**Hand-over after the visit to the pool-shop chain**

They want a corded, tracked robotic pool cleaner for owners of private pools up to 9 × 4 m and 4 m deep. It has to clean floor, walls and waterline within the two hours that their supply box's timer allows. They would take 20,000 a year.

**Given:** the box supplies 30 V and at most 150 W. Its 15 m floating lead is 9.5 mm thick, has three cores and ends in a sealed 20 mm plug.

**Targets**
- At most 450 mm long, 410 mm wide and 340 mm high, for the shops' shelves. At most 9 kg dry, without the lead.
- Catches sand from 0.15 mm up, holds at least 1.8 litres of dirt, and is emptied without tools and without turning the robot over.
- Owners lift it out full of water: 200 N at the grip. They also drop it on the pool's edge (count 400 N on one wheel) and haul it by the lead (100 N).
- Electrics sealed to IP68 at 4 m. Everything stands chlorine and sun.
- A 12 mm test finger must not reach the pump's moving parts, even with the dirt container out.
- The shops change worn tracks and brushes with hand tools.

**Cost:** €180 ex works, without box and lead. They compare it with simpler machines, so each extra motor will be questioned.

**Our side:** we mould plastics and assemble by hand. We have no press for two materials in one shot, and no room for glue to cure.

**Design reasoning**

## What the pool asks

Dry, the robot may weigh 9 kg; I plan for 8 kg, or 78 N. On a wall only friction carries it, so buoyancy, helped by floats and the air in the sealed housing, must take most of that. I aim for 7 N left in water.

The outlet jet presses the tracks on. At 13 m³/h (3.61 l/s) through a 48 mm riser, the water leaves at 2.0 m/s and pushes back with 3.61 × 2.0 = 7.2 N. That sets the pump's duty.

The other cases are 200 N at the grip, 400 N on a wheel, 100 N on the lead, and 0.4 bar outside the electrics.

## Layout: which way the jet points

| Choice | Option | Result |
|---|---|---|
| Jet | upright | needs friction of 7 / 7.2 = 0.97 on a wall |
| | **leaned back 20°** | 2.5 N lifts and 6.8 N presses: (7 − 2.5) / 6.8 = 0.66 |
| | leaned back 45° | needs less friction, but the pump lies square to the riser and would run into the track motors: axes 25 mm apart, 43 mm needed |
| Brush drive | motor of its own | about 0.45 kg, a further shaft seal and about 16 W |
| | **from the front wheels** | two pinions and two shafts |
| Dirt | container under the floor | robot must be turned over |
| | **basket under a top lid** | lifts straight out |

At 20° the pump motor clears the track motors by about 10 mm. The cost aim decides the brush drive: no third gear motor.

Water enters a mouth behind the brush, lifts a rubber flap, passes the basket's mesh, and reaches the propeller through a guard. The basket wraps round that guard. One sealed block at the rear holds all three motors and the board; everything else floods.

## Tracks, wheels and brush

Each track motor gives 0.9 N m at 110 rpm. A 14-tooth pinion in the rear wheel's 48-tooth inner ring makes that 2.8 N m at 32 rpm after losses. With 24 lugs a turn the track advances 375 mm, so it runs at 12 m/min and pulls 2.8 / 0.060 = 47 N a side.

The brush is 247 mm wide and sweeps 3.0 m² a minute. The floor and 4 m of wall all round make 140 m², which is 47 minutes for one pass. The two hours therefore allow about two and a half.

At the 5.7 N m peak the pinion's teeth carry 119 N, about 28 MPa in module 2 acetal, 7.7 mm in mesh. Each pinion's hub runs in the side frame, so the motor's shaft doesn't carry the tooth load alone.

A second pinion in each front wheel turns a brush half 3.4 times as fast as the wheel. The long paddles reach 2.5 mm past the floor. Every second row is 2.3 mm shorter, so one row bends at a time; two would lift the nose of so light a robot.

The wheels turn on 10 mm stainless stub axles in acetal bushes. At 400 N on the track's middle, the frame's boss sees 400 × 30.8 = 12,300 N mm. Over 418 mm³ that is 29 MPa, without counting ribs or axle.

The tracks are moulded 8 mm short and stretched on, which saves a tensioner.

## Keeping 4 m of water out

The block's base closes on a 3 mm O-ring squeezed to 2.3 mm, with 22 screws at most 40 mm apart. At 4 m the water presses the base shut with about 0.8 kN.

Each shaft runs through a 608 bearing and a twin-lip seal in one stepped bore. The motors are screwed to dry aluminium plates, so no motor screw passes through the wall.

## Pump and fingers

The 70 mm propeller has 50 mm pitch. At 2,800 rpm it would move 30 m³/h without slip, which leaves room for the mesh and bends. At an estimated 0.05 bar the water takes 18 W of the motor's 73 W at the shaft.

The intake guard's openings are at most 8.5 mm wide. The outlet guard's pass an 11.1 mm ball at most.

## Lifting it full

The grip is a blue arc fixed to the cowl, ahead of the lid, so lifting never loads the latch. Four screws, with 50 N each on average, hold it to posts under the cowl's deck. Ribs lead on to the cowl's own screws and the tub.

## What each piece is made of

At 20,000 a year moulds pay for nearly every shape. Without a two-material press, soft pieces are separate and are stretched, keyed, snapped or staked on.

| Pieces | Material | Process and what it asks |
|---|---|---|
| Tub, side frames, motor block, pump cap, duct, propeller, guards, boot socket, cable clamp | PP-GF30 | injection moulded with draft; bearing and seal seats milled afterwards |
| Shell, cowl, handle, lid, surround, badge, drain frame, side plates | ASA, for the sun | injection moulded, about 2.5 mm walls, screws from inside |
| Wheels, bushes, pinions, brush support, latch | acetal | injection moulded |
| Basket, basket cover, hub caps | PP | injection moulded; polyester mesh laid in the basket's mould |
| Tracks | TPU | moulded as endless loops |
| Paddle rings, cable boot, inlet seal | TPE | injection moulded |
| Brush cores | PVC | extruded, sawn |
| Scraper, flaps | EPDM | die cut, flat |
| Stub axles; brush shafts | 316 stainless | headed; sawn and turned |
| Motor plates | aluminium 5052 | stamped |
| Floats | foam | steamed in a mould |
| Controller board | FR4 | routed, parts placed and soldered |

Bought: brushed motors (cheaper to drive than brushless), bearings, seals, O-rings, plug and socket, stainless screws, clips and hinge pins. The latch spring is coiled from 304 wire.

## Lead, wires and power

The lead's maker threads on the boot before fitting the plug. The boot grips a rigid socket on the tub, and a ribbed clamp holds the sheath behind it. The plug passes a window in the well's wall, which the clamp's shutter then closes. The lead runs along the right wall to the block.

The pump takes 3.2 A and the tracks 0.55 A each: 4.3 A, or 129 W. The motors start one after the other.

## Assembly and service

Side frames, brush support, boot and clamp go on the tub. The motor block is closed on the bench, dropped in and plugged in. The hood follows complete with lid and basket, then brushes, wheels and tracks.

To change a brush, the shop pulls off the track, prises off the hub cap and clip, and draws the wheel. The pinion then comes out with its shaft and frees the roller.

## Check against the brief

| Target | Verdict |
|---|---|
| 450 × 410 × 340 mm | met: 407 × 368 × 302 mm |
| 9 kg | not shown: 8 kg is only planned, and the pieces' masses must be added up |
| 30 V, 150 W | met in normal running, 129 W; missed if both tracks stall at their 1 A limit while the pump runs (5.2 A), or if the pump peaks at 4.2 A while both tracks run (5.3 A), so the controller must hold the total to 5 A |
| Pool in two hours | to be tested: time for two passes at full depth, but the path decides |
| Walls and waterline | to be tested: the tracks need friction of 0.66 on a wet wall, leaving out the brush's push off it, and more at the waterline |
| Sand from 0.15 mm | mesh is 0.1 mm; leakage past the basket to be reduced as below, then tested |
| 1.8 litres | met: about 2.1 litres |
| Emptied from above, no tools | met |
| 200 N at the grip | to be tested: estimates are 25 MPa in the handle and 22 MPa in the cowl |
| 400 N on a wheel | to be tested: boss 29 MPa, frame estimated at 45 MPa |
| 100 N on the lead | to be tested |
| IP68 at 4 m | to be tested |
| Chlorine and sun | to be tested: chlorine can pit the 304 latch spring, which should be 316, and attacks acetal, whose pieces need a more resistant plastic if they fail; sunlit acetal and PP need UV-stabilised grades |
| 12 mm finger | met at both guards |
| Tracks and brushes by hand tools | to be tested: both jobs start with stretching a track off by hand |
| €180 | not costed; served by two track motors that also drive the brush, brushed motors and no tensioner |

Still open, and last a trade-off I accept:
- The 7 N in water is a small difference between two large forces, so floats and trapped air must be weighed on the first robots.
- At the waterline weight grows as the robot emerges, and grip limits how far it climbs. The friction needed with the brush pushing off the wall, below and at the waterline, must be worked out; if the tracks can't give it, the floats must grow.
- Weeps, vents and play leave an estimated 240 mm² past the basket, against a 3,475 mm² throat. Sand can pass there, so the weeps and vents need mesh and the joints less play.
- A track that stretches cannot be tightened, only changed.

design.py (build123d, millimetres) builds the pieces and their assembly, and ends with product, the parts list, where each made piece names the folder of its shop programs. Its other words: bodies: what moves as one, the first standing still; joins: how the copies of a body hold; joints: a tree, each at 0 in the pose drawn; after: joints that move first; holds_by: the pair that keeps a setting, or hand, or load; stops: copies that meet at the end of a range; couples: gears, screws, belts and cables; rolls: how it runs on the floor; springs: their two ends; cables: drawn only; order: each copy with the way it comes from, and how far; show: about six seconds of the product at work; comes_out: pulls right out; along: threaded on before the wire is fixed; in_place: wound, tied or threaded where it sits; limbs: a latch, tab or flap that bends as part of its piece; carries: the load of its use; yearly: how many are made in a year; spec: the ratings, loads, sizes and flows of such a product; drives: what moves each axis. Part 1 of 3:

FILE: design.py
"""Corded tracked pool cleaner. +x is the rear, -y the left side; the tracks stand on z = 0."""

import math
from functools import cache

from build123d import *
from build123d.topology import SkipClean


WALL = 2.5
DRAFT = 0.7

# Running gear
AXLE_X, AXLE_Z = 136, 66
WHEEL_R, WHEEL_W, WHEEL_Y, FINS = 58, 40.8, 139.5, 24
RING_Z, FIN_R, WHEEL_FLOOR = 30.5, 55.6, 31.3
CAP_R, CAP_Y, CAP_LEDGES = 35, 170, 3
TRACK_Y, TRACK_W, TRACK_R, CLEATS = 139, 41, 62.5, 48
TRACK_X = AXLE_X - 2  # the loop is drawn as moulded, 8 mm short; stretched on, it pulls with 40 N
TRACK_BEND = math.pi * (WHEEL_R + TRACK_R) / 2
TRACK_L = 2 * TRACK_BEND + 4 * TRACK_X
LUGS, LUG_R, LUG_Z, GUIDE_R = 59, 51, 20, 54.8  # under the drive's pull the lugs have the pitch of the fins
MODULE, RING_TEETH, PINION_TEETH, GEAR_W, BACKLASH = 2, 48, 14, 8, 0.3
GEAR_Y, PINION_W, PINION_HUB_R = 139.2, 8, 7  # frame and wheel shut each pinion in, with 0.5 of end play
GEAR_CENTRES = MODULE * (RING_TEETH - PINION_TEETH) / 2
DRIVE_X = AXLE_X - GEAR_CENTRES
AXLE_D, AXLE_HEAD, AXLE_END, CLIP_Y = 10, (15, 2.2), 175.5, 172.3
CLIP_GROOVE = (8, 1.05)  # for DIN 6799 size 8
BUSH_R, BUSH_L, BUSH_FLANGE, BUSH_FLANGE_R, BUSH_KEYS, HUB_Z = 6.5, 8, 1.2, 8.6, 3, 6.7
FRAME_Y, FRAME_R, FRAME_DEPTH = 124, 59, 13
FRAME_SCREWS = [(106, 33), (160, 36), (136, 110), (-100, 35), (-104, 100), (-150, 102)]  # x, z; behind the wheels, and the first one's boss locates the frame
FRAME_SEAT, FRAME_RIB, AXLE_BOSS_R, AXLE_BOSS_L = 7.5, 2.2, 8.5, WHEEL_Y + HUB_Z - BUSH_FLANGE - 0.2 - FRAME_Y
FRAME_RING, FRAME_FANS = 19, {AXLE_X: (0, 45, 270), -AXLE_X: (80, 180, 225, 275)}
PLATE_X, PLATE_Y, PLATE_H, PLATE_DEPTH, PLATE_CUP_X, PLATE_CUP_Y = 104, 175, 53, 9, 38, 160

# Brush
BRUSH_ANGLE, BRUSH_R, BRUSH_DRUM_R = 45, 44.5, 22  # the soft paddles reach 2.5 mm past the floor and bend on it; they are drawn straight
BRUSH_X = -AXLE_X - GEAR_CENTRES * math.cos(math.radians(BRUSH_ANGLE))
BRUSH_Z = AXLE_Z - GEAR_CENTRES * math.sin(math.radians(BRUSH_ANGLE))
PADDLES, PADDLE_RINGS, PADDLE_W, PADDLE_ROOT, PADDLE_TIP, PADDLE_STEP = 18, 3, 39.2, 31, 24, 1.75
SHORT_R = 42.2  # of every second row: one row bends at a time, with 3.5 N, and two would lift the nose of a robot that weighs 7 N in water
DRUM_HOLE, DRUM_HOLE_Z = 3, 6
CORE_AF, CORE_Y = 22, 6
SHAFT_AF, SHAFT_Y, JOURNAL_D, JOURNAL_L = 8, 0.5, 7, 5.5
PINION_FLOOR, PINION_VENT = 2.2, 4  # the floor of the pinion's hexagon keeps the shaft in its support and out of the wheel
SHAFT_L = round(GEAR_Y + PINION_W - PINION_FLOOR - SHAFT_Y, 1)
SUPPORT_R, SUPPORT_SCREWS = 25, (-168, -142)

# Skin. A row is a plan outline: height at x = 0, tilt, front, rear, half width, x of the widest place, fullness at front and rear.
BODY_ROWS = [
    (84, 0, -199, 199, 203, 0, 3.9, 3.6),
    (152, 0, -194, 188, 197, 0, 4.6, 4.0),
    (179, 3.5, -192, 176, 165, 0, 3.6, 4.0),
    (220, 8.5, -191, 164, 146, -29, 2.2, 3.3),
]
CROWN_ROWS = [BODY_ROWS[-1], (243, 7.5, -190, 163, 139, -28, 2.2, 3.7), (257, 11, -181, 95, 128, -43, 2, 2)]
PARTING, RIM, TRIM_EDGE = BODY_ROWS[-1][:2], CROWN_ROWS[-1][:2], (225.5, 9.7)  # planes: height at x = 0, tilt
LID_GAP = 0.8
FLANK_X, FLANK_Y, FLANK_R, FLANK_LEAN = -13, 176, 850, 3.5
HEM_Z, HEM_FRONT, HEM_REAR, HEM_Y = 142, 87, 104, (110, 163)
SEAM_X, SEAM_Z, SEAM_LEAN, SEAM_GAP = -113, 203, 19, 0.6
DOME_X, DOME_A, DOME_B, DOME_H, LIP, EYE_Z = -43, 135.5, 125.5, 29, 3.6, 232
TRIM_WALL, LID_WALL, LID_EDGE = 2, 2.3, 145.6
AIR_HOLES = (-75, -67)
NOZZLE_BLEND = 9
NOZZLE_ROWS = [(83, 290, 26.5, 27, 27), (80, 282, 19, 29.2, 28.2), (77.5, 276.5, 12.5, 31.3, 30.2), (72.5, 271, 9.5, 36.8, 36)]  # x, z, tilt, half length, half width
SCOOP_X = -200
SCOOP_ROWS = [(124, 16, 42), (128, 33, 66), (136, 45, 85), (148, 54, 99), (165, 59, 110), (186, 60.5, 118), (210, 61.5, 124)]  # z, depth, half width
PANEL = [(97, 230), (100, 183), (74, 154)]  # y, z of the rear panel's corners
CREASE = [(82, 177, 0.6), (92, 176, 1.7), (104, 174, 1.3), (116, 170.5, 0.8), (128, 166, -0.5)]  # y, z and height of the crease that runs out from each side of the grille
GRILLE = [(213.5, 9, 90), (198, 4.5, 87), (190, 4.5, 85), (182, 4.5, 83), (174, 4.5, 77), (166, 4.5, 58)]  # z, height, half width
BYPASS = [(55, 140), (52, 112), (20, 102)]  # y, z of the front panel's corners
KNUCKLE_X, KNUCKLE_Y, KNUCKLE_Z, KNUCKLE_R = 147, 73, 242.5, 21
HINGE_X, HINGE_Z, HINGE_R, HINGE_W, CHEEK_W, HINGE_PIN = 164, 249, 4.8, 12, 6.7, (4, 26)  # the barrels show at the knuckles' backs
LID_OPEN, SHELF_Z, SHELF_L, HEEL_Z, TRIM_END = 110, 249.15, 8, 257.5, 161.2
RISER_SLOT, DECK_VENT = (28.5, 102.5, 28), (152, 20)
SHELL_SCREWS = [(-65, 151, 176), (10, 152, 182), (65, 150, 184)]  # x, y, z of the boss ends; between the wheels
COWL_SCREWS = [(-124, 80, 184), (-185, 30, 108)]  # on either side of the brush's drum
HANDLE_SCREWS, HANDLE_FOOT, HANDLE_WEB, HANDLE_TIE = [(-149, 90), (-129, 109)], 191.9, 2, 3.4
POST_Z, POST_R, COWL_RIB, COWL_RIM = COWL_SCREWS[0][2], 3.9, 1.8, (-120.3, 96)  # the handle's posts and their ribs end flush with the cowl's rear bosses
TRIM_SCREWS = [(-75, 130, 220), (112, 106, 242), (138, 46, 246.5)]

# Latch
LATCH_W, LATCH_FACE, LATCH_FOOT, LATCH_PIVOT, LATCH_SWING = 64, -142.5, 188, (-129.5, 234), 5.5
LEDGE_X, LEDGE_Z, HOOK_W, WELL_BACK, TRUNNION_L = -132, 186, 20, -122, 2.7
SPRING_Z, SPRING_D, SPRING_WIRE, SPRING_FREE = 212, 8, 0.7, 25  # 4.6 N as fitted
BADGE = [(-132.2, 35.5), (-110, 39), (-106, 14)]
BADGE_SCREW = (-114, 22, 241)

# Cable entry
BOOT_X, BOOT_Y, BOOT_R, BOOT_TOP, CABLE_D = -184, 117, 9.7, 172, 9.5
BOOT_FOOT, BOOT_SLOTS = 120, (134, 146, 158)
SPIGOT_R, SPIGOT_L, BOOT_GRIP = 7, 10, 0.5  # the boot is stretched 7% onto its spigot
TONGUE_R, TONGUE_W, NOTCH_FOOT = 14, 16, BOOT_FOOT + 4  # the boot's tongue lies under the wall of the cowl's notch
BOOT_SCREWS, BOOT_SEAT, CABLE_TURN = [(-180, 95), (-166, 93)], 98.5, -17
SOCKET_TRAY = [(-2.6, -2, 1), (-2.6, -29), (25, -31), (25, -15), (4, -5, 1)]  # about the boot
CLAMP_X, CLAMP_Y, CLAMP_Z, CLAMP_T, CABLE_Y, CABLE_Z = -131, 105, 99.5, 4, 112, 95.9
CLAMP_SCREWS, PLUG_WINDOW = [(CLAMP_X, CLAMP_Y - 10), (CLAMP_X, CLAMP_Y + 10)], (11, 100.5, 122)  # half width, sill and top; it passes the plug

# Tub
TUB_WALL, TUB_Y, TUB_DRAFT, TUB_FLOOR, TUB_REAR, TUB_FRONT = 3, 123.8, 0.6, 12, 191.5, -113.3
HOOD_Z, TUB_TURN_R = 88, 56
TUB_PANEL = [(74, 45, 0), (73, 58, 14), (60, 72, 16)]  # y, z and radius of the corners of the field over the skids
WELL_X, WELL_Y, WELL_T, WELL_PLAY, DECK_LIP = -116.2, 122.7, 3.2, 0.1, (-80, 95)  # flat joints of the well are shut, curved ones have this play
WEEP = (131, 67.5)
SKIDS, SKID_W, SKID_PITCH, SKID_Z = 4, 37, 45, TUB_FLOOR - 1
INLET_X, THROAT_Z, MOUTH, THROAT = -77, 55, (30, 190), (24, 150)
NECK_TOP, NECK_WALL, NECK_LIP, CHIMNEY_ROOM = 77.7, 0.8 * TUB_WALL, 0.4, 6.6  # the seal's lip is drawn that far into the basket
COLLAR_T, COLLAR_GRIP = 1.7, 0.8  # the seal is drawn as moulded, that far inside the neck all round; stretched on, it stays there when the basket is out
COLLAR_BORE = NECK_WALL - 0.3 - COLLAR_GRIP
SCRAPER_X, SCRAPER_L, SCRAPER_T, SCRAPER_GRIP, SCRAPER_TABS, TAB_W = -50, 200, 2.5, 7, (26, 78), 10

# Motor block
BLOCK_WALL, BLOCK_Z, FLANGE_W, FLANGE_T, BASE_T = 3, 40, 13.5, 3.5, 3
BAY_X, BAY_Y, BAY_TOP, BAR_X, BAR_Y, BAR_TOP, TAIL_X, TAIL_Y, BLOCK_LEAN = 11, 48, 72, (DRIVE_X - 38, DRIVE_X + 28), 94, AXLE_Z + 27.5, 158, 43, 21
FOOTPRINT = [(BAY_X, BAY_Y), (BAR_X[0], BAY_Y), (BAR_X[0], BAR_Y), (BAR_X[1], BAR_Y), (BAR_X[1], TAIL_Y), (TAIL_X, TAIL_Y)]
FLANGE_SCREWS = [(2.5, 20), (5, 54), (32, 56.5), (55.5, 68), (55.5, 97), (82, 101.5), (122, 101.5), (138.5, 97), (138.5, 70), (160, 51), (166.5, 17)]  # 40 mm apart at most
FLANGE_DOWEL = (55.5, 82.5)
BLOCK_SCREWS = [(42, 72), (154, 76)]
CORD, CORD_GAP, CORD_OUT = 3, 2.3, 1.5
BASE_Z = BLOCK_Z - CORD_GAP - BASE_T
BEARING, SEAL, GREASE_GAP = (8, 22, 7), (8, 24, 7), 1  # 608; twin-lip seal of DIN 3760 sizes
SEAL_AT = BEARING[2] + GREASE_GAP
SEAT_DEPTH = SEAL_AT + SEAL[2] + 0.5
SEATS = (BEARING[1] / 2 - 0.02, SEAL[1] / 2 - 0.03)  # radii, both press fits
GEARBOX_D, GEARBOX_L, CAN_D, CAN_L, GEARBOX_PCD, PILOT_D, DRIVE_SHAFT_L, SHAFT_FLAT = 45, 24, 38, 44, 35, 17, 31, 3
GEAR_MOTOR_TAGS, PUMP_TAGS, SOCKET_PINS = [(-12, -6), (-12, 6)], [(-20, -8), (-20, 8)], [(3.5, 0), (-1.75, 3), (-1.75, -3)]
TORQUE_T, TORQUE_SINK = 3, (3.2, 6.8)  # the motors are screwed to dry plates, so that no screw passes through the wall
TORQUE_EDGE = [(24, BASE_Z + BASE_T + 0.1 - AXLE_Z), (24, 0), (17.5, 14)]
MOTOR_Y, SEAT_Y = BAR_Y - BLOCK_WALL - TORQUE_T, BAR_Y - 1
PINION_Y = SEAT_Y + SEAT_DEPTH + 0.5
SOCKET_X, SOCKET_Y, SOCKET_Z, SOCKET_PITCH = 143, 50, 70, 28
BOARD_X, BOARD_Z, BOARD_SIZE, BOARD_HOLES, BOARD_T, BOARD_CORNER = 47, 44, (58, 84), (49, 75), 1.6, 3
HEADER_X, HEADERS = 22, {"left": (-27, 2, 2.5), "pump": (-11, 2, 3.96), "supply": (7, 3, 3.96), "right": (27, 2, 2.5)}  # on the board: y, poles, pitch of the JST XH and VH plugs

# Pump, along its own axis from the motor's face
PUMP_AT, PUMP_TILT = (66, 138), 20
PUMP_D, PUMP_L, PUMP_PCD, PUMP_SHAFT, PUMP_STEP_D, PUMP_FLAT = 63, 80, 42, (62, 78), 6, 2.5
PORT_R, PORT_DEPTH, PORT_SCREW, PORT_CORD, PORT_RIBS = 34, 12, (30, 33), 2.5, 8
PUMP_PLATE_R, PUMP_PLATE_T, PUMP_HOLE = PORT_R + 0.3, 2, 4.3  # clamped between port and cap, it also sets the O-ring's squeeze
DUCT_R, DUCT_L, DUCT_WALL, RISER_AT, RISER_R, RISER_L = 36, 84, 2.3, 36, 24, 118
PROPELLER_R, BLADES, BLADE_SPAN, BLADE_PITCH, BLADE_T, HUB_R = 35, 3, 90, 50, 2.2, 9
GUARD_RIBS, GUARD_RINGS, GUARD_SCREW, GUARD_EARS = 12, (17, 26.5), 43, (90, 180, 270)  # no opening is wider than 8.5
VANES, VANE_T, VANE_H, VANE_RING = 8, 1.6, 8, 11.5  # in the outlet; no opening passes a 12 mm finger

# Basket, drain and floats
BASKET = [(-108, 102), (15, 102), (15, 50), (-44, 50)]
BASKET_Z, BASKET_TOP, BASKET_WALL, BASKET_DRAFT, BASKET_RIM, BASKET_SKIRT, CHIMNEY_TOP = 50, 200, 2.2, 1.3, 4.5, 12, 84
MESH_T, MESH_Z, MESH_FRONT, MESH_SIDE, MESH_REAR = 0.5, (59, 185), 176, 96, 78
COVER_RIM, SEAT_RIM, SEAT_Z, HORN_Y, HORN_Z = 10.2, 7.3, BASKET_TOP, 85, 246.4
CLASP_X, CLASP_W, CLASP_BARB, CLASP_TAB = -46, 20, 0.8, 17  # one on each side of the cover; 8 N on its tab frees it
FLAP_T, PEG_D, PEG_HOLE, INLET_PEGS, DRAIN_PEGS = 1.5, 3, 3.2, (-60, -20, 20, 60), (-72, -36, 0, 36, 72)
INLET_PEG_X = INLET_X + THROAT[0] / 2 + 2.3
DRAIN_X, DRAIN_Y, DRAIN_Z, DRAIN_PEG_Z, DRAIN_SCREW = 146, 94, (157, 225), 214, (138, 60)
DRAIN_FOOT, FOOT_T, FOOT_EDGE = (170, 100, 159.9), 3.1, 5  # screws at the frame's lower corners hold it on the shell against the suction
FLOAT, FLOAT_Z, FLOAT_SCREWS = [(29.5, 46), (129, 46), (129, 114), (29.5, 114)], 111, [(58, 80, 213), (104, 80, 220)]

SIDES = (-1, 1)
UP, DOWN = (0, 0, 1), (0, 0, -1)


# ---------------------------------------------------------------- Plain features

def tan(angle):
    return math.tan(math.radians(angle))


def polar(r, angle):
    return r * math.cos(math.radians(angle)), r * math.sin(math.radians(angle))


def pump_plane(tilt):
    c, s = polar(1, tilt)
    return Plane(origin=(PUMP_AT[0], 0, PUMP_AT[1]), x_dir=(s, 0, c), z_dir=(-c, 0, s))


PUMP = pump_plane(PUMP_TILT)


def block(x0, x1, y0, y1, z0, z1):
    return Solid.make_box(abs(x1 - x0), abs(y1 - y0), z1 - z0, Plane(origin=(min(x0, x1), min(y0, y1), z0)))


def peg(at, way, r, length, draft=0.0):
    """A round feature from a point along a way; its radius falls by the draft."""
    plane = Plane(origin=at, z_dir=way)
    return Solid.make_cone(r, r - length * tan(draft), length, plane) if draft else Solid.make_cylinder(r, length, plane)


def rect(x0, x1, y0, y1):
    return [(x0, y0), (x1, y0), (x1, y1), (x0, y1)]


def both(half):
    """A closed outline from its half at +y."""
    return [*half, *[(p[0], -p[1], *p[2:]) for p in half[::-1] if p[1]]]


def about(half):
    """A closed outline from its half at +x."""
    return [*half, *[(-p[0], *p[1:]) for p in half[::-1]]]


def pairs(spots):
    return [(p[0], side * p[1], *p[2:]) for p in spots for side in (SIDES if p[1] else (1,))]


def hexagon(across):
    return [polar(across / math.sqrt(3), 60 * k) for k in range(6)]


def outline(points, r=0.0, grow=0.0, z=0.0):
    """A polygon moved outward by grow, with corners of radius r; a point may carry a radius of its own."""
    spots = [Vector(p[0], p[1], z) for p in points]
    hand = math.copysign(1, sum(a.X * b.Y - a.Y * b.X for a, b in zip(spots, spots[1:] + spots[:1])))
    corners = []
    for k, p in enumerate(spots):
        a, b = (p - spots[k - 1]).normalized(), (spots[(k + 1) % len(spots)] - p).normalized()
        p += Vector(a.Y + b.Y, -a.X - b.X) * (hand * grow / (1 + a.dot(b)))
        radius = points[k][2] if len(points[k]) > 2 else r
        if radius:
            radius = max(radius + grow * math.copysign(1, hand * a.cross(b).Z), 0.5)
        half = math.acos(a.dot(b)) / 2
        run = radius * math.tan(half)
        corners.append((p - a * run, p + (b - a).normalized() * radius * (1 / math.cos(half) - 1), p + b * run))
    edges = []
    for k, (start, middle, end) in enumerate(corners):
        if (end - start).length > 1e-6:
            edges.append(Edge.make_three_point_arc(start, middle, end))
        edges.append(Edge.make_line(end, corners[(k + 1) % len(corners)][0]))
    return Wire(edges)


def prism(points, z0, z1, draft=0.0, r=0.0, grow=0.0, on=Plane.XY):
    """An outline at z0 drawn to z1, leaning in by the draft."""
    foot = outline(points, r, grow, z0)
    if draft:
        return on.location * Solid.make_loft([foot, outline(points, r, grow - abs(z1 - z0) * tan(draft), z1)], ruled=True)
    return on.location * Solid.extrude(Face(foot), (0, 0, z1 - z0))


def rib(a, b, t, z0, z1, draft=DRAFT):
    """A wall from a to b, t thick at z0."""
    side = Vector(a[1] - b[1], b[0] - a[0]).normalized() * (t / 2)
    return prism([(p[0] + s * side.X, p[1] + s * side.Y) for p, s in ((a, 1), (a, -1), (b, -1), (b, 1))], z0, z1, draft)


def turned(points):
    """A profile of (radius, z) turned about z."""
    return Solid.revolve(Plane.XZ.location * Face(outline(points)), 360, Axis.Z)


def loop(points):
    return Wire([Edge.make_spline(points, periodic=True, parameters=list(range(len(points) + 1)))])


def oval(x, z, a, b, tilt=0.0):
    """An ellipse about (x, 0, z), its rear end tilted down."""
    spots = [polar(1, 180 + 15 * k) for k in range(24)]
    return loop([Vector(x, b * s, z) + Vector(polar(a * c, tilt)[0], 0, -polar(a * c, tilt)[1]) for c, s in spots])


def level(plane, x):
    return plane[0] + x * tan(plane[1])


def under(plane, lift=0.0):
    return prism([(-320, -60), (320, -60), (320, level(plane, 320) + lift), (-320, level(plane, -320) + lift)], -320, 320, on=Plane.XZ)


def one(shape):
    """The body that a chain of cuts leaves."""
    solids = [s for item in shape for s in item.solids()] if isinstance(shape, list) else shape.solids()
    return solids[0] if len(solids) == 1 else Compound(solids)


def cut(shape, *tools):
    with SkipClean():
        return one(shape.cut(*tools))


def join(shape, *others):
    with SkipClean():
        return one(shape.fuse(*others))


def clip(shape, *bounds):
    with SkipClean():
        for bound in bounds:
            shape = one(shape.intersect(bound))
    return shape


def sculpt(shapes, mode=Mode.ADD):
    """A feature of a lofted piece, whose spline edges are left unmerged."""
    with SkipClean():
        add(shapes, mode=mode, clean=False)


def pilot(at, way, screw, depth):
    """The cored hole for a thread-forming screw, from its mouth."""
    return peg(at, way, 0.4 * screw + 0.04, depth, 0.55)


def boss(at, way, screw, length, draft=-DRAFT):
    """A tube for a thread-forming screw, from its mouth."""
    return cut(peg(at, way, screw + 0.1, length, draft), pilot(at, way, screw, length))


# ---------------------------------------------------------------- Skin

def row_point(row, angle):
    z, tilt, front, rear, half, widest, full_front, full_rear = row
    c, s = polar(1, angle)
    n, reach = (full_rear, rear - widest) if c > 0 else (full_front, widest - front)
    k = (abs(c) ** n + abs(s) ** n) ** (-1 / n)
    x = widest + reach * k * c
    return Vector(x, half * k * s, level((z, tilt), x))


def skin(rows, inset, sections):
    """The smooth solid that runs from the first row to the last and is drawn toward those between, less an even inset."""
    def weights(t):
        return [math.comb(len(rows) - 1, k) * t**k * (1 - t) ** (len(rows) - 1 - k) for k in range(len(rows))]

    def point(t, angle):
        return sum((row_point(row, angle) * w for row, w in zip(rows, weights(t))), Vector())

    def inside(t, angle):
        along = point(t, angle + 1) - point(t, angle - 1)
        normal = along.cross(point(t + 0.01, angle) - point(t - 0.01, angle)).normalized()
        up = Vector(-tan(sum(row[1] * w for row, w in zip(rows, weights(t)))), 0, 1).normalized()
        out = (normal - up * normal.dot(up)).normalized()
        return point(t, angle) - out * (inset / max(out.dot(normal), 0.4))

    rings = [[inside(k / (sections - 1), 180 + 11.25 * i) for i in range(32)] for k in range(sections)]
    return Solid.make_loft([loop(ring) for ring in rings])


@cache
def body(inset=0.0, play=0.0):
    """The lower body up to the deck, with its two flat flanks over the tracks; the play comes off its sides only."""
    flanks = [peg((FLANK_X, side * (FLANK_Y - FLANK_R), HEM_Z - 70), UP, FLANK_R + 70 * tan(FLANK_LEAN) - inset - play, 200, FLANK_LEAN) for side in SIDES]
    return clip(skin(BODY_ROWS, inset + play, 7), *flanks, under(PARTING, -LID_GAP - max(inset, 0)))


@cache
def crown(inset=0.0):
    """The band between the lid's parting and the rim of the dome."""
    return skin(CROWN_ROWS, inset, 5)


@cache
def dome(lift=0.0):
    """All below the lid's dome."""
    reach, bow = 1.7, (1, -1, 1)
    poles = [[(x := DOME_X + (i - 1) * reach * DOME_A, (j - 1) * reach * DOME_B, level(RIM, x) - LIP + lift + DOME_H * (1 - reach**2 * (bow[i] + bow[j]))) for j in range(3)] for i in range(3)]
    return Solid.extrude(Face.make_bezier_surface(poles), (0, 0, -200))


def dome_eye(grow=0.0, draft=0.0, lean=0.0):
    """The oval in which the dome shows; with a lean it falls back toward the rear below the dome."""
    return Solid.make_loft([oval(DOME_X - rise * tan(lean), EYE_Z + rise, DOME_A + grow + rise * tan(draft), DOME_B + grow + rise * tan(draft)) for rise in (-50, 70)], ruled=True)


def ahead(shift=0.0):
    """All in front of the seam between cowl and shell."""
    return prism([(-330, -50), *[(SEAM_X + shift + (SEAM_Z - z) * tan(SEAM_LEAN), z) for z in (-50, 400)], (-330, 400)], -310, 310, on=Plane.XZ)


def below_hem(low):
    return prism(about([(300, -40), (300, HEM_Z), (HEM_Y[1], HEM_Z, 30), (HEM_Y[0], low, 16)]), -300, 300, on=Plane.YZ)


def knuckles(inset=0.0):
    return [Pos(KNUCKLE_X, side * KNUCKLE_Y, KNUCKLE_Z) * Rot(0, 0, 180) * Solid.make_sphere(KNUCKLE_R - inset) for side in SIDES]


def hinge_bores(r):
    return [peg((HINGE_X, side * (KNUCKLE_Y - HINGE_PIN[1] / 2 - 1), HINGE_Z), (0, side, 0), r, 160) for side in SIDES]


def basket_seat(grow=0.0):
    """The pocket in the deck that the basket's cover closes."""
    return prism(both(BASKET), SEAT_Z - grow, 240, -1, r=12, grow=COVER_RIM + 0.6 + grow)


@cache
def shell_form(inset=0.0):
    swellings = [peg((HINGE_X - 30, side * KNUCKLE_Y, 250), DOWN, 30 - inset, 45, -1) for side in SIDES]
    return cut(join(body(inset), *[clip(s, under(PARTING, -LID_GAP - inset)) for s in swellings]), basket_seat(inset))


def grille_slots():
    return [prism(rect(-half, half, z - high / 2, z + high / 2), 158, 215, -DRAFT, r=high / 2 - 0.3, grow=-0.2, on=Plane.YZ) for z, high, half in GRILLE]


def rear_panel(grow=0.0):
    return prism(about([(*p, r) for p, r in zip(PANEL, (4, 60, 25))]), 150, 240, -1, grow=grow, on=Plane.YZ)


def crease(side):
    """A low ridge that fades into the shell's rear corner."""
    face = skin(BODY_ROWS, 0, 7)
    def at(y, z, proud):
        point, normal = max(face.faces(), key=lambda f: f.area).find_intersection_points(Axis((100, side * y, z), (1, 0, 0)))[-1]
        return point + normal * proud
    sections = []
    for y, z, high in CREASE:
        corners = [at(y, z + 2.5, -1.2), at(y, z, high), at(y, z - 9, -1.2)]
        sections.append(Wire.make_polygon([(p.X, side * y, p.Z) for p in corners]))
    return Solid.make_loft(sections)


def hinge_lug(side):
    """A barrel on two deep gussets; the heel of the open lid leans on the shelf behind it."""
    deck, y = lambda x: (x, level(PARTING, x) - LID_GAP - 1), side * KNUCKLE_Y
    shelf = (HINGE_X + SHELF_L, SHELF_Z - SHELF_L * tan(LID_OPEN - 90))
    gusset = [deck(KNUCKLE_X - 8), deck(HINGE_X - 1.5), (HINGE_X - 1, PANEL[0][1] + 0.5), (shelf[0], shelf[1] - 4), shelf, (HINGE_X, SHELF_Z), (HINGE_X - 2.3, HINGE_Z + 4)]
    hollows = [block(x0, x1, y - 1.7, y + 1.7, 225, top) for x0, x1, top in ((KNUCKLE_X - 9, HINGE_X - HINGE_R + 0.3, 260), (HINGE_X - 1.2, 175, shelf[1] - 2.2))]
    return join(cut(prism(gusset, -y - HINGE_W / 2, -y + HINGE_W / 2, on=Plane.XZ), *hollows), peg((HINGE_X, y - HINGE_W / 2, HINGE_Z), (0, 1, 0), HINGE_R, HINGE_W))


def deck_lip(side):
    """It wedges in behind the top of the well's side wall, which the suction draws against it."""
    sections = []
    for x in DECK_LIP:
        z = level(PARTING, x) - LID_GAP - WALL
        y = WELL_Y - WELL_T / 2 + (z - HEM_Z - 2) * tan(0.55)
        sections.append(Wire.make_polygon([(x, side * (y - back), z + rise) for back, rise in ((0, 1), (0.1, -2), (0.8, -4), (1.8, -4), (1.9, 1))]))
    return Solid.make_loft(sections, ruled=True)


@cache
def make_shell():
    with BuildPart() as shell:
        sculpt(shell_form())
        sculpt(clip(skin(BODY_ROWS, -0.9, 7), rear_panel()))
        sculpt([crease(side) for side in SIDES])
        sculpt(shell_form(WALL), Mode.SUBTRACT)
        sculpt([below_hem(HEM_REAR), ahead(SEAM_GAP / 2)], Mode.SUBTRACT)
        sculpt([prism(both(BASKET), SEAT_Z - 4, SEAT_Z + 1, r=12, grow=SEAT_RIM), prism(rect(*RISER_SLOT[:2], -RISER_SLOT[2], RISER_SLOT[2]), 215, 245, r=26)], Mode.SUBTRACT)
        sculpt([*grille_slots(), *[peg((*at, 235), UP, 1.5, 10) for at in pairs([DECK_VENT])]], Mode.SUBTRACT)
        sculpt([clip(rib((131, y), (170, y), 2.4, 245, DRAIN_Z[1] + 1), shell_form(WALL / 2)) for _, y in pairs([(0, KNUCKLE_Y - 3.8), (0, KNUCKLE_Y + 3.8)])])  # under the hinges
        sculpt([deck_lip(side) for side in SIDES])
        sculpt([clip(boss(at, UP, 4.2, 45), body(WALL / 2)) for at in pairs(SHELL_SCREWS)])
        sculpt([clip(boss(at, UP, 3.5, 30), under(PARTING, -2)) for at in pairs([*FLOAT_SCREWS, (*DRAIN_SCREW, DRAIN_Z[1])])])
        sculpt([clip(join(boss((x, y, z), UP, 3.5, 42), rib((x + 2.5, y), (x + 12, y), 0.6 * WALL, z + 14, z, 0.55)), body(WALL / 2)) for x, y, z in pairs([DRAIN_FOOT])])
        sculpt([clip(peg((-70, side * 138, 207.5), UP, 2, 5), under(PARTING)) for side in SIDES])  # the lid rests on these
        sculpt([hinge_lug(side) for side in SIDES])
        sculpt(hinge_bores(HINGE_PIN[0] / 2 - 0.02), Mode.SUBTRACT)
    return shell.part


@cache
def scoop(grow=0.0):
    """The hollow under the handle."""
    lean = lambda k: math.atan2(SCOOP_ROWS[min(k + 1, 6)][1] - SCOOP_ROWS[max(k - 1, 0)][1], SCOOP_ROWS[min(k + 1, 6)][0] - SCOOP_ROWS[max(k - 1, 0)][0])
    rings = [oval(SCOOP_X, z - grow * math.sin(lean(k)), a + grow * math.cos(lean(k)), b + grow * math.cos(lean(k))) for k, (z, a, b) in enumerate(SCOOP_ROWS)]
    return Solid.make_loft(rings)


def latch_well(grow=0.0):
    return prism(rect(-150, WELL_BACK, -LATCH_W / 2 - 1.5, LATCH_W / 2 + 1.5), LEDGE_Z - grow, 215, -1, grow=grow)


def boot_notch(grow=0.0):
    return prism(rect(-215, BOOT_X + BOOT_R + 0.5, BOOT_Y - BOOT_R - 0.3, BOOT_Y + BOOT_R + 0.3), 80, 205, -0.6, r=BOOT_R - 0.5, grow=grow)


def notch_corner():
    """It rounds the hem where the boot's notch meets it."""
    edge = BOOT_Y - BOOT_R - 0.4
    return prism([(edge - 9, HEM_FRONT - 3), (edge + 2, HEM_FRONT - 3), (edge + 2, HEM_FRONT + 9), (edge, HEM_FRONT + 9), (edge, HEM_FRONT, 8), (edge - 9, HEM_FRONT)], -215, -185, on=Plane.YZ)


def hook_slot(grow=0.0):
    """The way of the latch's hook through the well's floor, with a lead-in on the ledge."""
    return prism([(LEDGE_X, LEDGE_Z - WALL), (WELL_BACK - 0.5, LEDGE_Z - WALL), (WELL_BACK - 0.5, LEDGE_Z + 1), (LEDGE_X - 4.5, LEDGE_Z + 1), (LEDGE_X, LEDGE_Z - 2)], -HOOK_W / 2 - 1 - grow, HOOK_W / 2 + 1 + grow, on=Plane.XZ)


def cowl_form(inset=0.0):
    return cut(clip(body(inset), ahead(-SEAM_GAP / 2)), scoop(inset), latch_well(inset))


def handle_seats():
    return [(x, y, round(level(PARTING, x) - 4.5, 1)) for x, y in pairs(HANDLE_SCREWS)]


def cowl_ribs():
    """Under the deck they tie the handle's posts to each other, to the cowl's boss and to the walls; a rim carries the deck's free edge."""
    screw, front, rear = [Vector(*at[:2]) for at in (COWL_SCREWS[0], *HANDLE_SCREWS)]
    on = lambda a, b: (a + (b - a).normalized() * (POST_R - 1), 2 * b - a)
    webs = [on(screw, front), on(screw, rear), on(rear, front), (Vector(COWL_RIM[0], LATCH_W / 2), Vector(COWL_RIM))]
    return [rib((a.X, side * a.Y), (b.X, side * b.Y), COWL_RIB, SEAT_Z + 2, POST_Z, 0.55) for a, b in webs for side in SIDES]


@cache
def make_cowl():
    with BuildPart() as cowl:
        sculpt(cowl_form())
        panel = prism(about([(*p, r) for p, r in zip(BYPASS, (0, 16, 110))]), -210, -183, on=Plane.YZ)
        sculpt(cut(panel, cut(body(0.7), scoop(0.7))), Mode.SUBTRACT)
        sculpt(cut(body(WALL), scoop(WALL), latch_well(WALL)), Mode.SUBTRACT)
        sculpt(cut(clip(boot_notch(WALL), cowl_form(WALL / 2)), under((NOTCH_FOOT, 0))))  # a wall behind the boot ties the notch's edges against the handle's pull
        sculpt([below_hem(HEM_FRONT), join(boot_notch(), notch_corner()), prism(both(BASKET), 194, 240, r=12, grow=COVER_RIM + 0.8)], Mode.SUBTRACT)
        sculpt(hook_slot(), Mode.SUBTRACT)
        sculpt([cut(clip(boss(at, UP, 4.2, 34), body(WALL / 2)), scoop(WALL / 2)) for at in pairs(COWL_SCREWS)])
        middle = cowl_form(WALL / 2)
        sculpt([clip(feature, middle) for feature in (*cowl_ribs(), *[peg((*at, POST_Z), UP, POST_R, 20, -DRAFT) for at in pairs(HANDLE_SCREWS)])])
        sculpt([peg((*at, POST_Z), UP, 2, 20, 0.55) for at in pairs(HANDLE_SCREWS)], Mode.SUBTRACT)
    return cowl.part


def handle_room(inset):
    return cut(clip(crown(inset), under(RIM, -2 * inset)), dome_eye(inset, DRAFT))


def handle_ribs():
    """A web from wall to wall at each screw, and one between the screws; it is thicker where the grip's inner wall hangs on the front screw."""
    webs = [((x - 0.11 * (x - DOME_X), 0.87 * y), (x + 0.13 * (x - DOME_X), 1.15 * y)) for x, y in HANDLE_SCREWS]
    ribs = [*[(*web, HANDLE_WEB) for web in (*webs, HANDLE_SCREWS)], (webs[0][0], HANDLE_SCREWS[0], HANDLE_TIE)]
    return [rib((a[0], side * a[1]), (b[0], side * b[1]), t, 236, 190, 0.55) for a, b, t in ribs for side in SIDES]


@cache
def make_handle():
    with BuildPart() as handle:
        sculpt(cut(clip(crown(), ahead(-SEAM_GAP / 2)), dome_eye(0, DRAFT), block(-200, -180, -50, 50, 180, HANDLE_FOOT)))
        sculpt(handle_room(WALL), Mode.SUBTRACT)
        middle = cut(clip(handle_room(WALL / 2), ahead(-1)), under(PARTING, 1))
        sculpt([clip(web, middle) for web in handle_ribs()])
        for x, y, z in handle_seats():
            tube = cut(peg((x, y, z), UP, 3.6, 40, -DRAFT), under(PARTING, -LID_GAP))
            sculpt(clip(tube, join(crown(WALL / 2), block(x - 5, x + 5, y - 5, y + 5, z, z + 6))))
        sculpt([pilot((x, y, z + 3), UP, 3.5, 21) for x, y, z in handle_seats()], Mode.SUBTRACT)
    return handle.part


def surround_room(inset):
    return join(clip(crown(inset), under(RIM, (0.1 - LIP) * inset / TRIM_WALL)), *knuckles(inset))


def heel_notches():
    notch = [(154, 245), (175, 245), (175, 265), (159.1, 265), (159, HEEL_Z + 0.3), (154, HEEL_Z + 0.3)]
    return [prism(notch, side * KNUCKLE_Y - HINGE_W / 2 - 0.3, side * KNUCKLE_Y + HINGE_W / 2 + 0.3, on=Plane.XZ) for side in SIDES]


@cache
def make_surround():
    with BuildPart() as surround:
        sculpt(join(crown(), *knuckles()))
        sculpt(surround_room(TRIM_WALL), Mode.SUBTRACT)
        sculpt([under(TRIM_EDGE), ahead(SEAM_GAP / 2), *heel_notches()], Mode.SUBTRACT)
        sculpt(block(TRIM_END, 175, -100, 100, 245, 265), Mode.SUBTRACT)  # a land for the gate
        sculpt([dome_eye(0, DRAFT), Solid.extrude(Face(oval(73.5, 255, 36, 35)), (0, 0, 40))], Mode.SUBTRACT)
        sculpt([clip(boss(at, UP, 2.9, 30), crown(TRIM_WALL / 2)) for at in pairs(TRIM_SCREWS)])
    return surround.part


def nozzle(inset=0.0):
    rows = [oval(x, z, a - inset, b - inset, tilt) for x, z, tilt, a, b in NOZZLE_ROWS[:-1]]
    x, z, tilt, a, b = NOZZLE_ROWS[-1]
    rows.append(oval(x + inset / 2, z - 1.5 * inset, a - 1.5 * inset, b - 1.7 * inset, tilt))
    return Solid.make_loft(rows)


def blended_dome():
    """The dome with the blend at the nozzle's foot."""
    form = join(dome(), nozzle())
    foot = [edge for edge in form.edges() if edge.distance_to(dome().faces().sort_by(Axis.Z)[-1]) < 0.01 and edge.bounding_box().diagonal < 150]
    return form.fillet(NOZZLE_BLEND, foot)


def lid_front(grow=0.0):
    """The finger recess and the latch's pocket."""
    depth, half = SCOOP_ROWS[-1][1:]
    recess = Solid.make_loft([oval(SCOOP_X, z, depth - 1 + grow + lean, half + grow + lean) for z, lean in ((190, 0), (260, 0.8))], ruled=True)
    return [recess, prism(rect(-150, WELL_BACK, -LATCH_W / 2 - 0.4, LATCH_W / 2 + 0.4), 190, 265, -0.6, grow=grow)]


def lid_cups(grow=0.0):
    return [peg((x, y, z - grow), UP, 3.4 + grow, 30, -1.5) for x, y, z in pairs([*TRIM_SCREWS, BADGE_SCREW])]


def lid_form(inset=0.0):
    """The dome, stepped back under the surround, and the strip that shows below it."""
    deep = TRIM_WALL + 0.1 + inset
    band = clip(crown(deep), join(dome(-inset), under(TRIM_EDGE, -inset)) if inset else dome())
    eye = clip(dome(-inset) if inset else blended_dome(), dome_eye(-0.5 - inset), block(-200, 100, -150, 150, 215, 310))
    strip = [] if inset else [clip(join(crown(), *knuckles()), under(TRIM_EDGE))]
    form = cut(join(join(band, eye), *strip, *knuckles(deep), nozzle(inset)), under(PARTING))
    return cut(form, *lid_front(inset), *lid_cups(inset))


def lid_trims():
    """What the handle takes of the band, the room behind the hinge that lets the lid swing, and the slots for the shell's lugs."""
    slots = [block(HINGE_X - 8, 175, side * KNUCKLE_Y - HINGE_W / 2 - 0.3, side * KNUCKLE_Y + HINGE_W / 2 + 0.3, 235, HINGE_Z + HINGE_R + 0.5) for side in SIDES]
    return [cut(ahead(SEAM_GAP / 2), dome_eye(-1, lean=7.5)), join(block(HINGE_X - 0.2, 180, -110, 110, 235, HINGE_Z), *slots)]


def hinge_fork(side):
    """Two cheeks for the pin and a bridge between them, whose heel stops the open lid."""
    y, half, over = side * KNUCKLE_Y, HINGE_W / 2 + 0.3, HINGE_Z + HINGE_R + 0.5
    cheeks = [(y - half - CHEEK_W, y - half), (y + half, y + half + CHEEK_W)]
    with BuildPart() as fork:
        sculpt(block(HINGE_X - 8, HINGE_X, y - half - 1, y + half + 1, over, 264))
        sculpt(knuckles(TRIM_WALL + 1)[side > 0], Mode.INTERSECT)
        sculpt([cut(clip(block(HINGE_X - 5, HINGE_X - 1, *span, 235, over), under(TRIM_EDGE, -0.15)), under(PARTING)) for span in cheeks])
        sculpt([peg((HINGE_X, span[0], HINGE_Z), (0, 1, 0), HINGE_R, CHEEK_W) for span in cheeks])
        sculpt(block(HINGE_X - 8, HINGE_X - 0.2, y - HINGE_W / 2, y + HINGE_W / 2, over, HEEL_Z))
    return fork.part


def hinge_ribs():
    """They carry the hinge's cheeks forward under the lid."""
    foot = [(x, level(PARTING, x) + 0.3) for x in (KNUCKLE_X - 27, HINGE_X - 4)]
    side_view = prism([(80, 262), *foot, (HINGE_X - 4, 275), (80, 275)], -100, 100, on=Plane.XZ)
    lanes = [side * KNUCKLE_Y + way * (HINGE_W / 2 + 2.6) for side in SIDES for way in SIDES]
    return [clip(side_view, rib((75, y), (HINGE_X, y), 4.6, 270, 235, 0.55)) for y in lanes]


def spring_seat():
    front = LATCH_FACE + WALL + (LATCH_PIVOT[1] - SPRING_Z + SPRING_D / 2 + 2.2) * tan(LATCH_SWING)
    floor, half = SPRING_Z - SPRING_D / 2 - 0.2, SPRING_D / 2 + 0.2
    return cut(prism(rect(front, WELL_BACK + 1.5, -half - 2, half + 2), floor - 2, SPRING_Z + 2, 1), prism(rect(-150, WELL_BACK + 0.6, -half, half), floor, SPRING_Z + 3, -1))


def trunnion_slots(grow=0.0):
    return [prism(rect(LATCH_PIVOT[0] - 2.15, LATCH_PIVOT[0] + 2.15, side * 33 - 2, side * 33 + 2), LATCH_PIVOT[1] - 2.15 - grow, 255, -0.6, grow=grow) for side in SIDES]


@cache
def make_lid():
    with BuildPart() as lid:
        sculpt(lid_form())
        sculpt(lid_form(LID_WALL), Mode.SUBTRACT)
        sculpt(lid_trims(), Mode.SUBTRACT)
        sculpt([prism(rect(-90, 50, side * LID_EDGE, side * 150), 200, 240) for side in SIDES], Mode.SUBTRACT)  # a land for the gate
        sculpt([hinge_fork(side) for side in SIDES])
        sculpt(clip(Compound(hinge_ribs()), lid_form(LID_WALL / 2)))
        sculpt(hinge_bores(HINGE_PIN[0] / 2 + 0.1), Mode.SUBTRACT)
        sculpt(spring_seat())
        sculpt([clip(prism(rect(LATCH_PIVOT[0] - 4, LATCH_PIVOT[0] + 4, side * 35.1 - 2, side * 35.1 + 2), LATCH_PIVOT[1] - 4.3, 250, -0.6), dome(-1)) for side in SIDES])
        sculpt(trunnion_slots(), Mode.SUBTRACT)
        sculpt([peg((x, y, z + 1), DOWN, 1.6, 5) for x, y, z in pairs([*TRIM_SCREWS, BADGE_SCREW])], Mode.SUBTRACT)
        sculpt([peg((x, 0, 255), UP, 1.25, 20) for x in AIR_HOLES], Mode.SUBTRACT)
    return lid.part


@cache
def make_badge():
    with BuildPart() as badge:
        sculpt(clip(prism(both([(*p, r) for p, r in zip(BADGE, (1, 6, 40))]), 236, 265, 1), dome(WALL)))
        sculpt(dome(0.02), Mode.SUBTRACT)
        sculpt([clip(boss(at, UP, 2.9, 20), dome(1)) for at in pairs([BADGE_SCREW])])
        sculpt([clip(prism(rect(LATCH_PIVOT[0] - 1.5, LATCH_PIVOT[0] + 1.5, side * 33.8 - 0.8, side * 33.8 + 0.8), LATCH_PIVOT[1] + 2.15, 250, -0.6), dome(1)) for side in SIDES])
    return badge.part


def latch_form(inset=0.0):
    half = LATCH_W / 2
    return clip(prism(rect(-half, half, LATCH_FOOT, 260), LATCH_PIVOT[0] + inset, LATCH_FACE + inset, DRAFT, r=4, grow=-inset, on=Plane.YZ), dome(2 - inset))


def latch_relief():
    """The room that the badge takes over the latch."""
    return block(BADGE[0][0] - 0.3, LATCH_PIVOT[0] + 1, -40, 40, LATCH_PIVOT[1] + 3, 280)


@cache
def make_latch():
    x, z = LATCH_PIVOT
    hook = LEDGE_Z - WALL - 0.3
    with BuildPart() as latch:
        add(latch_form())
        add(latch_form(WALL), mode=Mode.SUBTRACT)
        add(latch_relief(), mode=Mode.SUBTRACT)
        add(prism([(x, LATCH_FOOT + 1.5), (x - 2.2, LATCH_FOOT + 1.5), (x - 2.2, hook), (LEDGE_X - 3, hook), (LEDGE_X - 3, hook - 0.8), (x - 0.7, hook - 5.6), (x, hook - 5.6)], -HOOK_W / 2, HOOK_W / 2, on=Plane.XZ))
        for side in SIDES:
            add(peg((x, side * (LATCH_W / 2 - WALL), z), (0, side, 0), 3, WALL))
            add(peg((x, side * LATCH_W / 2, z), (0, side, 0), 2, TRUNNION_L))
        add(peg((LATCH_FACE + WALL, 0, SPRING_Z), (1, 0, 0), SPRING_D / 2 - SPRING_WIRE - 0.1, 3, 3))
        add(peg((LATCH_FACE + WALL, 0, SPRING_Z), (1, 0, 0), 1.8, 3), mode=Mode.SUBTRACT)
    return latch.part


@cache
def make_latch_spring():
    with BuildPart() as spring:
        with BuildSketch():
            Circle(SPRING_D / 2)
            Circle(SPRING_D / 2 - SPRING_WIRE, mode=Mode.SUBTRACT)
        extrude(amount=SPRING_FITTED)
    return spring.part


SPRING_FITTED = WELL_BACK + 0.2 - LATCH_FACE - WALL


# ---------------------------------------------------------------- Running gear; round pieces have z pointing outboard

def involute_gear(teeth, root, tip, width_gain):
    """The outline of involute teeth, one on +x, each wider than the nominal by width_gain."""
    pitch = MODULE * teeth / 2
    base, roll = pitch * math.cos(math.radians(20)), lambda a: math.tan(a) - a
    half = lambda r: math.degrees((math.pi * MODULE / 2 + width_gain) / (2 * pitch) + roll(math.radians(20)) - roll(math.acos(min(base / r, 1))))
    start = max(root, base)
    radii = (start, (start + tip) / 2, tip)
    edges = []
    for k in range(teeth):
        a, b = 360 * k / teeth, 360 * (k + 1) / teeth
        rise, fall = [polar(r, a - half(r)) for r in radii], [polar(r, a + half(r)) for r in radii[::-1]]
        low, far = polar(root, a + half(start)), polar(root, b - half(start))
        edges += [Edge.make_three_point_arc(*rise), Edge.make_line(rise[2], fall[0]), Edge.make_three_point_arc(*fall), Edge.make_line(low, far)]
        if start > root:
            edges += [Edge.make_line(fall[2], low), Edge.make_line(far, polar(start, b - half(start)))]
    return Face(Wire(edges))


def flatted(d, flat):
    """A round section with two flats, each that far from its axis."""
    reach = math.sqrt(d * d / 4 - flat * flat)
    flats = [Edge.make_line((way * flat, -reach), (way * flat, reach)) for way in SIDES]
    return Face(Wire([*flats, *[Edge.make_three_point_arc((flat, way * reach), (0, way * d / 2), (-flat, way * reach)) for way in SIDES]]))


def bush_keys(grow=0.0):
    """From the flange inward; they turn the bush with its wheel."""
    return [Rot(0, 0, 360 * k / BUSH_KEYS) * block(BUSH_R - 0.7, BUSH_R + 1 + grow, -1 - grow, 1 + grow, 0, 2.8 + grow) for k in range(BUSH_KEYS)]


BUSH_PLACES = (Pos(0, 0, HUB_Z), Pos(0, 0, WHEEL_FLOOR) * Rot(180, 0, 0))


def fin_r(z):
    return FIN_R + (z - RING_Z) * tan(0.8)


def cap_windows(grow=0.0):
    """The holes in the wheel's floor under the ledges that hold the hub cap."""
    window = clip(turned([(32.3 - grow, 28), (35.7 + grow, 28), (35.55 + grow, 37), (32.45 - grow, 37)]), prism(rect(20, 40, -7.1, 7.1), 27, 38, 0.6, grow=grow))
    return [Rot(0, 0, 360 * k / CAP_LEDGES + 30) * window for k in range(CAP_LEDGES)]

@cache
def make_wheel():
    pitch, step, hub = MODULE * RING_TEETH / 2, GEAR_W + WALL, BUSH_R + 2.3
    with BuildPart() as wheel:
        add(turned([(40, 0), (52.8, 0), (52.9, GEAR_W), (GUIDE_R, GEAR_W), (GUIDE_R, step), (48.8, step), (48.4, 38.2, 4), (37.6, 39.5), (CAP_R + 0.4, 39.5), (CAP_R + 0.3, WHEEL_FLOOR),
                    (hub - 1, WHEEL_FLOOR), (hub - 1, 29), (37.8, 29), (37.9, 37.1), (45.9, 36.1, 2), (46.4, GEAR_W), (40, GEAR_W)]))
        extrude(involute_gear(RING_TEETH, pitch - 0.7 * MODULE, pitch + 1.25 * MODULE, BACKLASH / 2), GEAR_W, UP, mode=Mode.SUBTRACT)
        add(turned([(BUSH_R, WHEEL_FLOOR), (BUSH_R, WHEEL_FLOOR - BUSH_L), (BUSH_R - 0.5, WHEEL_FLOOR - BUSH_L), (BUSH_R - 0.3, HUB_Z + BUSH_L), (BUSH_R, HUB_Z + BUSH_L), (BUSH_R, HUB_Z), (hub - 0.2, HUB_Z), (hub + 0.1, WHEEL_FLOOR)]))
        add(turned([(FIN_R, RING_Z), (WHEEL_R, RING_Z), (WHEEL_R - 0.1, WHEEL_W), (fin_r(WHEEL_W), WHEEL_W)]))
        reach = turned([(51.5, 0), (fin_r(0), 0), (FIN_R, RING_Z), (56.5, RING_Z), (56.5, WHEEL_W - 0.5), (43, 38.7), (47.5, 35), (47.5, step - 1), (51.5, step - 1)])
        fin = clip(prism(about([(0.9, -1), (1.05, step), (0.7, WHEEL_W + 1)]), 30, 60, on=Plane.YZ), reach)
        tooth = clip(prism(about([(0.85, 0), (1.15, RING_Z)]), 50, 60, on=Plane.YZ), turned([(fin_r(0), 0), (WHEEL_R - 0.3, 0), (WHEEL_R, RING_Z), (FIN_R, RING_Z)]))  # it carries the track and drives its lugs
        add([Rot(0, 0, 360 * k / FINS) * blade for k in range(FINS) for blade in (fin, tooth)])
        spoke = clip(rib((hub - 0.8, 0), (48, 0), 2, 38, step, 0.55), turned([(7, 0), (47.3, 0), (47.3, 36.2), (37.4, 37.8), (37, 30), (7, 30)]))
        add([Rot(0, 0, 60 * k) * spoke for k in range(6)])
        ledge = clip(turned([(32.6, 37), (36, 37), (36, 39.5), (33.6, 39.5), (32.6, 38)]), block(20, 40, -6.8, 6.8, 30, 41))
        add([Rot(0, 0, 360 * k / CAP_LEDGES + 30) * ledge for k in range(CAP_LEDGES)])
        add([*cap_windows(), *[place * key for place in BUSH_PLACES for key in bush_keys(0.15)]], mode=Mode.SUBTRACT)
    return wheel.part


@cache
def make_hub_cap():
    with BuildPart() as cap:
        with BuildSketch(Plane.XZ):
            with BuildLine():
                ThreePointArc((0, 12.2), (5.5, 12.6), (11, 14))
                Line((11, 14), (28, 13.2))
                ThreePointArc((28, 13.2), (32, 12.3), (CAP_R, 9.9))
                Polyline((CAP_R, 9.9), (CAP_R, 9.05), (32.4, 9.05), (32.4, 6.4), (33.1, 6), (33.1, 5.4), (32.1, 1.4), (31, 1.4), (30.8, 10.2), (27.6, 11.2), (11, 12), (0, 10.2), (0, 12.2))
            make_face()
        revolve(axis=Axis.Z)
    return cap.part


@cache
def make_bush():
    bore, end = AXLE_D / 2 + 0.1, BUSH_L - BUSH_FLANGE
    with BuildPart() as bush:
        add(turned([(bore + 0.4, -BUSH_FLANGE), (BUSH_FLANGE_R, -BUSH_FLANGE), (BUSH_FLANGE_R, 0), (BUSH_R - 0.05, 0), (BUSH_R - 0.05, end - 0.7), (BUSH_R - 0.3, end), (bore, end), (bore, 0.4 - BUSH_FLANGE)]))
        add(bush_keys())
    return bush.part


@cache
def make_stub_axle():  # knurled where it sits in the frame, and drawn plain there
    r, groove, end = AXLE_D / 2, CLIP_Y - FRAME_Y, AXLE_END - FRAME_Y
    root, wide = CLIP_GROOVE[0] / 2, CLIP_GROOVE[1]
    with BuildPart() as axle:
        add(turned([(0, 0), (AXLE_HEAD[0] / 2, 0, 0.5), (AXLE_HEAD[0] / 2, AXLE_HEAD[1], 0.4), (r, AXLE_HEAD[1], 0.25), (r, groove), (root, groove), (root, groove + wide), (r, groove + wide), (r, end - 0.8), (r - 0.5, end), (0, end)]))
    return axle.part


def round_track(run):
    """The place at that run along the middle of the track's band, from the top of the rear bend; +x points outward."""
    half, run = divmod(run % TRACK_L, TRACK_L / 2)
    if run < TRACK_BEND:
        return Rot(0, 0, 180 * half) * Pos(TRACK_X, 0) * Rot(0, 0, 90 - 180 * run / TRACK_BEND)
    return Rot(0, 0, 180 * half) * Pos(TRACK_X - (run - TRACK_BEND), 0) * Rot(0, 0, -90)


def track_lug():
    """It reaches 7 mm between the fins, and its ends run between the wheel's guide flange and its outer ring; the outer end passes over the side plate."""
    inner, outer, root = WHEEL_Y - TRACK_Y + GEAR_W + WALL + 0.2, WHEEL_Y - TRACK_Y + RING_Z - 0.2, WHEEL_R + 0.5
    flanks = [prism(both([(LUG_R, 1.5), (root, 3.4)]), LUG_Z, end, 0.6) for end in (inner, outer)]
    side_view = [(LUG_R - 1, inner + 1), (root, inner), (root, outer), (PLATE_H + 1, outer - 0.8), (PLATE_H + 0.9, 26), (LUG_R - 1, 23.5)]
    return clip(join(*flanks), prism(side_view, -4, 4, on=Plane.XZ))


@cache
def make_track():
    with BuildPart() as track:
        with BuildSketch():
            SlotCenterToCenter(2 * TRACK_X, 2 * TRACK_R)
            SlotCenterToCenter(2 * TRACK_X, 2 * WHEEL_R, mode=Mode.SUBTRACT)
        extrude(amount=TRACK_W)
        lug = track_lug()
        cleat = clip(prism(both([(TRACK_R - 0.5, 2.8), (AXLE_Z, 1.4)]), 0, TRACK_W), prism([(60, 0), (AXLE_Z, 0), (AXLE_Z, TRACK_W - 3), (TRACK_R + 1, TRACK_W), (60, TRACK_W)], -4, 4, on=Plane.XZ))
        add([round_track(TRACK_BEND / 2 + (k + 0.5) * TRACK_L / LUGS) * lug for k in range(LUGS)])
        add([round_track(k * TRACK_L / CLEATS) * cleat for k in range(CLEATS)])
    return track.part


def pinion(hub_length):
    """Teeth from z = 0 up, a hub below."""
    pitch = MODULE * PINION_TEETH / 2
    with BuildPart() as gear:
        extrude(involute_gear(PINION_TEETH, pitch - 1.25 * MODULE, pitch + MODULE, -BACKLASH / 2), PINION_W, UP)
        add(peg((0, 0, 0), DOWN, PINION_HUB_R, hub_length, 0.55))
        add(turned([(PINION_HUB_R, 2.6), (9.2, 2.6), (9.3, PINION_W), (PINION_HUB_R - 0.1, PINION_W)]), mode=Mode.SUBTRACT)
    return gear.part


@cache
def make_drive_pinion():
    """It runs in the side frame, which sets the mesh, and floats on the flats of the motor's shaft."""
    hub, grip = GEAR_Y - PINION_Y, MOTOR_Y + DRIVE_SHAFT_L + 0.5 - PINION_Y
    with BuildPart() as gear:
        add(pinion(hub))
        extrude(Pos(0, 0, grip - hub) * flatted(BEARING[0] + 0.2, SHAFT_FLAT + 0.05), grip, DOWN, taper=-0.55, mode=Mode.SUBTRACT)
        add(peg((0, 0, -hub), UP, BEARING[0] / 2 + 0.7, 1, 55), mode=Mode.SUBTRACT)
        add(peg((0, 0, PINION_W), DOWN, 4.3, PINION_W + hub - grip - 2.5, DRAFT), mode=Mode.SUBTRACT)
    return gear.part


@cache
def make_brush_pinion():
    hub = GEAR_Y - CORE_Y - PADDLE_RINGS * PADDLE_W - 0.2
    with BuildPart() as gear:
        add(pinion(hub))
        add([prism(hexagon(SHAFT_AF - 0.08), 0, PINION_W - PINION_FLOOR), prism(hexagon(SHAFT_AF + 0.4), -hub, 0, 0.6)], mode=Mode.SUBTRACT)
        with Locations((0, 0, PINION_W)):
            Hole(PINION_VENT / 2, PINION_FLOOR)
    return gear.part


@cache
def make_brush_shaft():
    r = JOURNAL_D / 2
    with BuildPart() as shaft:
        add(prism(hexagon(SHAFT_AF), 0, SHAFT_L))
        add(turned([(0, 0), (r - 0.5, 0), (r, 0.5), (r, JOURNAL_L), (r + 0.4, JOURNAL_L), (4.9, JOURNAL_L + 1), (4.9, SHAFT_L - 1.2), (3.7, SHAFT_L), (0, SHAFT_L)]), mode=Mode.INTERSECT)
    return shaft.part


def core_section():
    """The outline of the brush core and its hollows; it slides on its shaft, so that a worn roller can be changed."""
    inner, outer = (SHAFT_AF / 2 + 1.85) / math.cos(math.radians(30)), (CORE_AF / 2 - 1.7) / math.cos(math.radians(30))
    cell = lambda a: [polar(outer - 0.45, a + 4.5), polar(outer, a + 60), polar(outer - 0.45, a + 115.5), polar(inner - 0.4, a + 113), polar(inner, a + 60), polar(inner - 0.4, a + 7)]
    return hexagon(CORE_AF), [hexagon(SHAFT_AF + 0.3), *[cell(120 * k) for k in range(3)]]


@cache
def make_brush_core():
    outside, hollows = core_section()
    with BuildPart() as core:
        add(prism(outside, 0, PADDLE_RINGS * PADDLE_W))
        add([prism(hollow, 0, PADDLE_RINGS * PADDLE_W) for hollow in hollows], mode=Mode.SUBTRACT)
    return core.part


def paddle(row):
    """The rows run straight along the brush, and the gaps between their paddles step sideways from row to row."""
    half, rows = PADDLE_W / 2, PADDLES // 2
    reach, shift = (BRUSH_R, SHORT_R)[row % 2], PADDLE_STEP * (row % rows - rows // 2)
    ends = [[(BRUSH_DRUM_R - 1, shift / 2 + way * PADDLE_ROOT / 2), (reach - (PADDLE_TIP / 2 + way * shift) * tan(DRAFT), shift + way * PADDLE_TIP / 2)] for way in SIDES]
    blade = prism([*ends[0], (reach, 0), *ends[1][::-1]], -2, 2, on=Plane.XZ)
    return Rot(0, 0, 360 * row / PADDLES) * clip(blade, prism(about([(0.85, -half), (1.05, 0), (0.85, half)]), 10, 50, on=Plane.YZ))


def drum_holes(length):
    return [peg((0, side * (BRUSH_DRUM_R - 3), DRUM_HOLE_Z), (0, side, 0), DRUM_HOLE / 2, length) for side in SIDES]


@cache
def make_paddle_ring():
    half, r = PADDLE_W / 2, BRUSH_DRUM_R
    with BuildPart() as ring:
        upper = [(r, 0), (r - 0.2, half), (r - 2, half), (r - 2.2, 1.2), (15, 1.2), (14.9, 6), (5, 6)]
        add(turned([*upper, *[(a, -z) for a, z in upper[:0:-1]]]))
        add([*[prism(hexagon(CORE_AF - 0.2), way * 6, 0, 0.6) for way in SIDES], *drum_holes(4)], mode=Mode.SUBTRACT)
        add([paddle(row) for row in range(PADDLES)])
    return ring.part


def support_holes(reach=0):
    return [peg((x - BRUSH_X, HOOD_Z - BRUSH_Z + reach, 0), (0, -1, 0), 1.4, 12 + reach) for x in SUPPORT_SCREWS]


@cache
def make_brush_support():
    top, (front, rear) = HOOD_Z - BRUSH_Z, [x - BRUSH_X for x in SUPPORT_SCREWS]
    edge = [(front - 4, top, 1), (-SUPPORT_R, 12, 25), (-SUPPORT_R, -SUPPORT_R, SUPPORT_R - 0.5), (SUPPORT_R, -SUPPORT_R, SUPPORT_R - 0.5), (SUPPORT_R, 20, 20), (rear + 4, top, 1)]
    with BuildPart() as support:
        add(prism(edge, -3, 3))
        add([prism(edge, way * 1.2, way * 3, grow=-WALL) for way in SIDES], mode=Mode.SUBTRACT)
        add([peg((0, 0, 0), (0, 0, way), 6.3, CORE_Y - 0.3, 1) for way in SIDES])
        add([peg((x, top, 0), (0, -1, 0), 3.6, 14) for x in (front, rear)])
        add([peg((0, 0, -CORE_Y), UP, JOURNAL_D / 2 + 0.12, 2 * CORE_Y), *support_holes()], mode=Mode.SUBTRACT)
    return support.part


def tub_side(z):
    return TUB_Y - (HEM_Z + TUB_WALL - z) * tan(TUB_DRAFT)
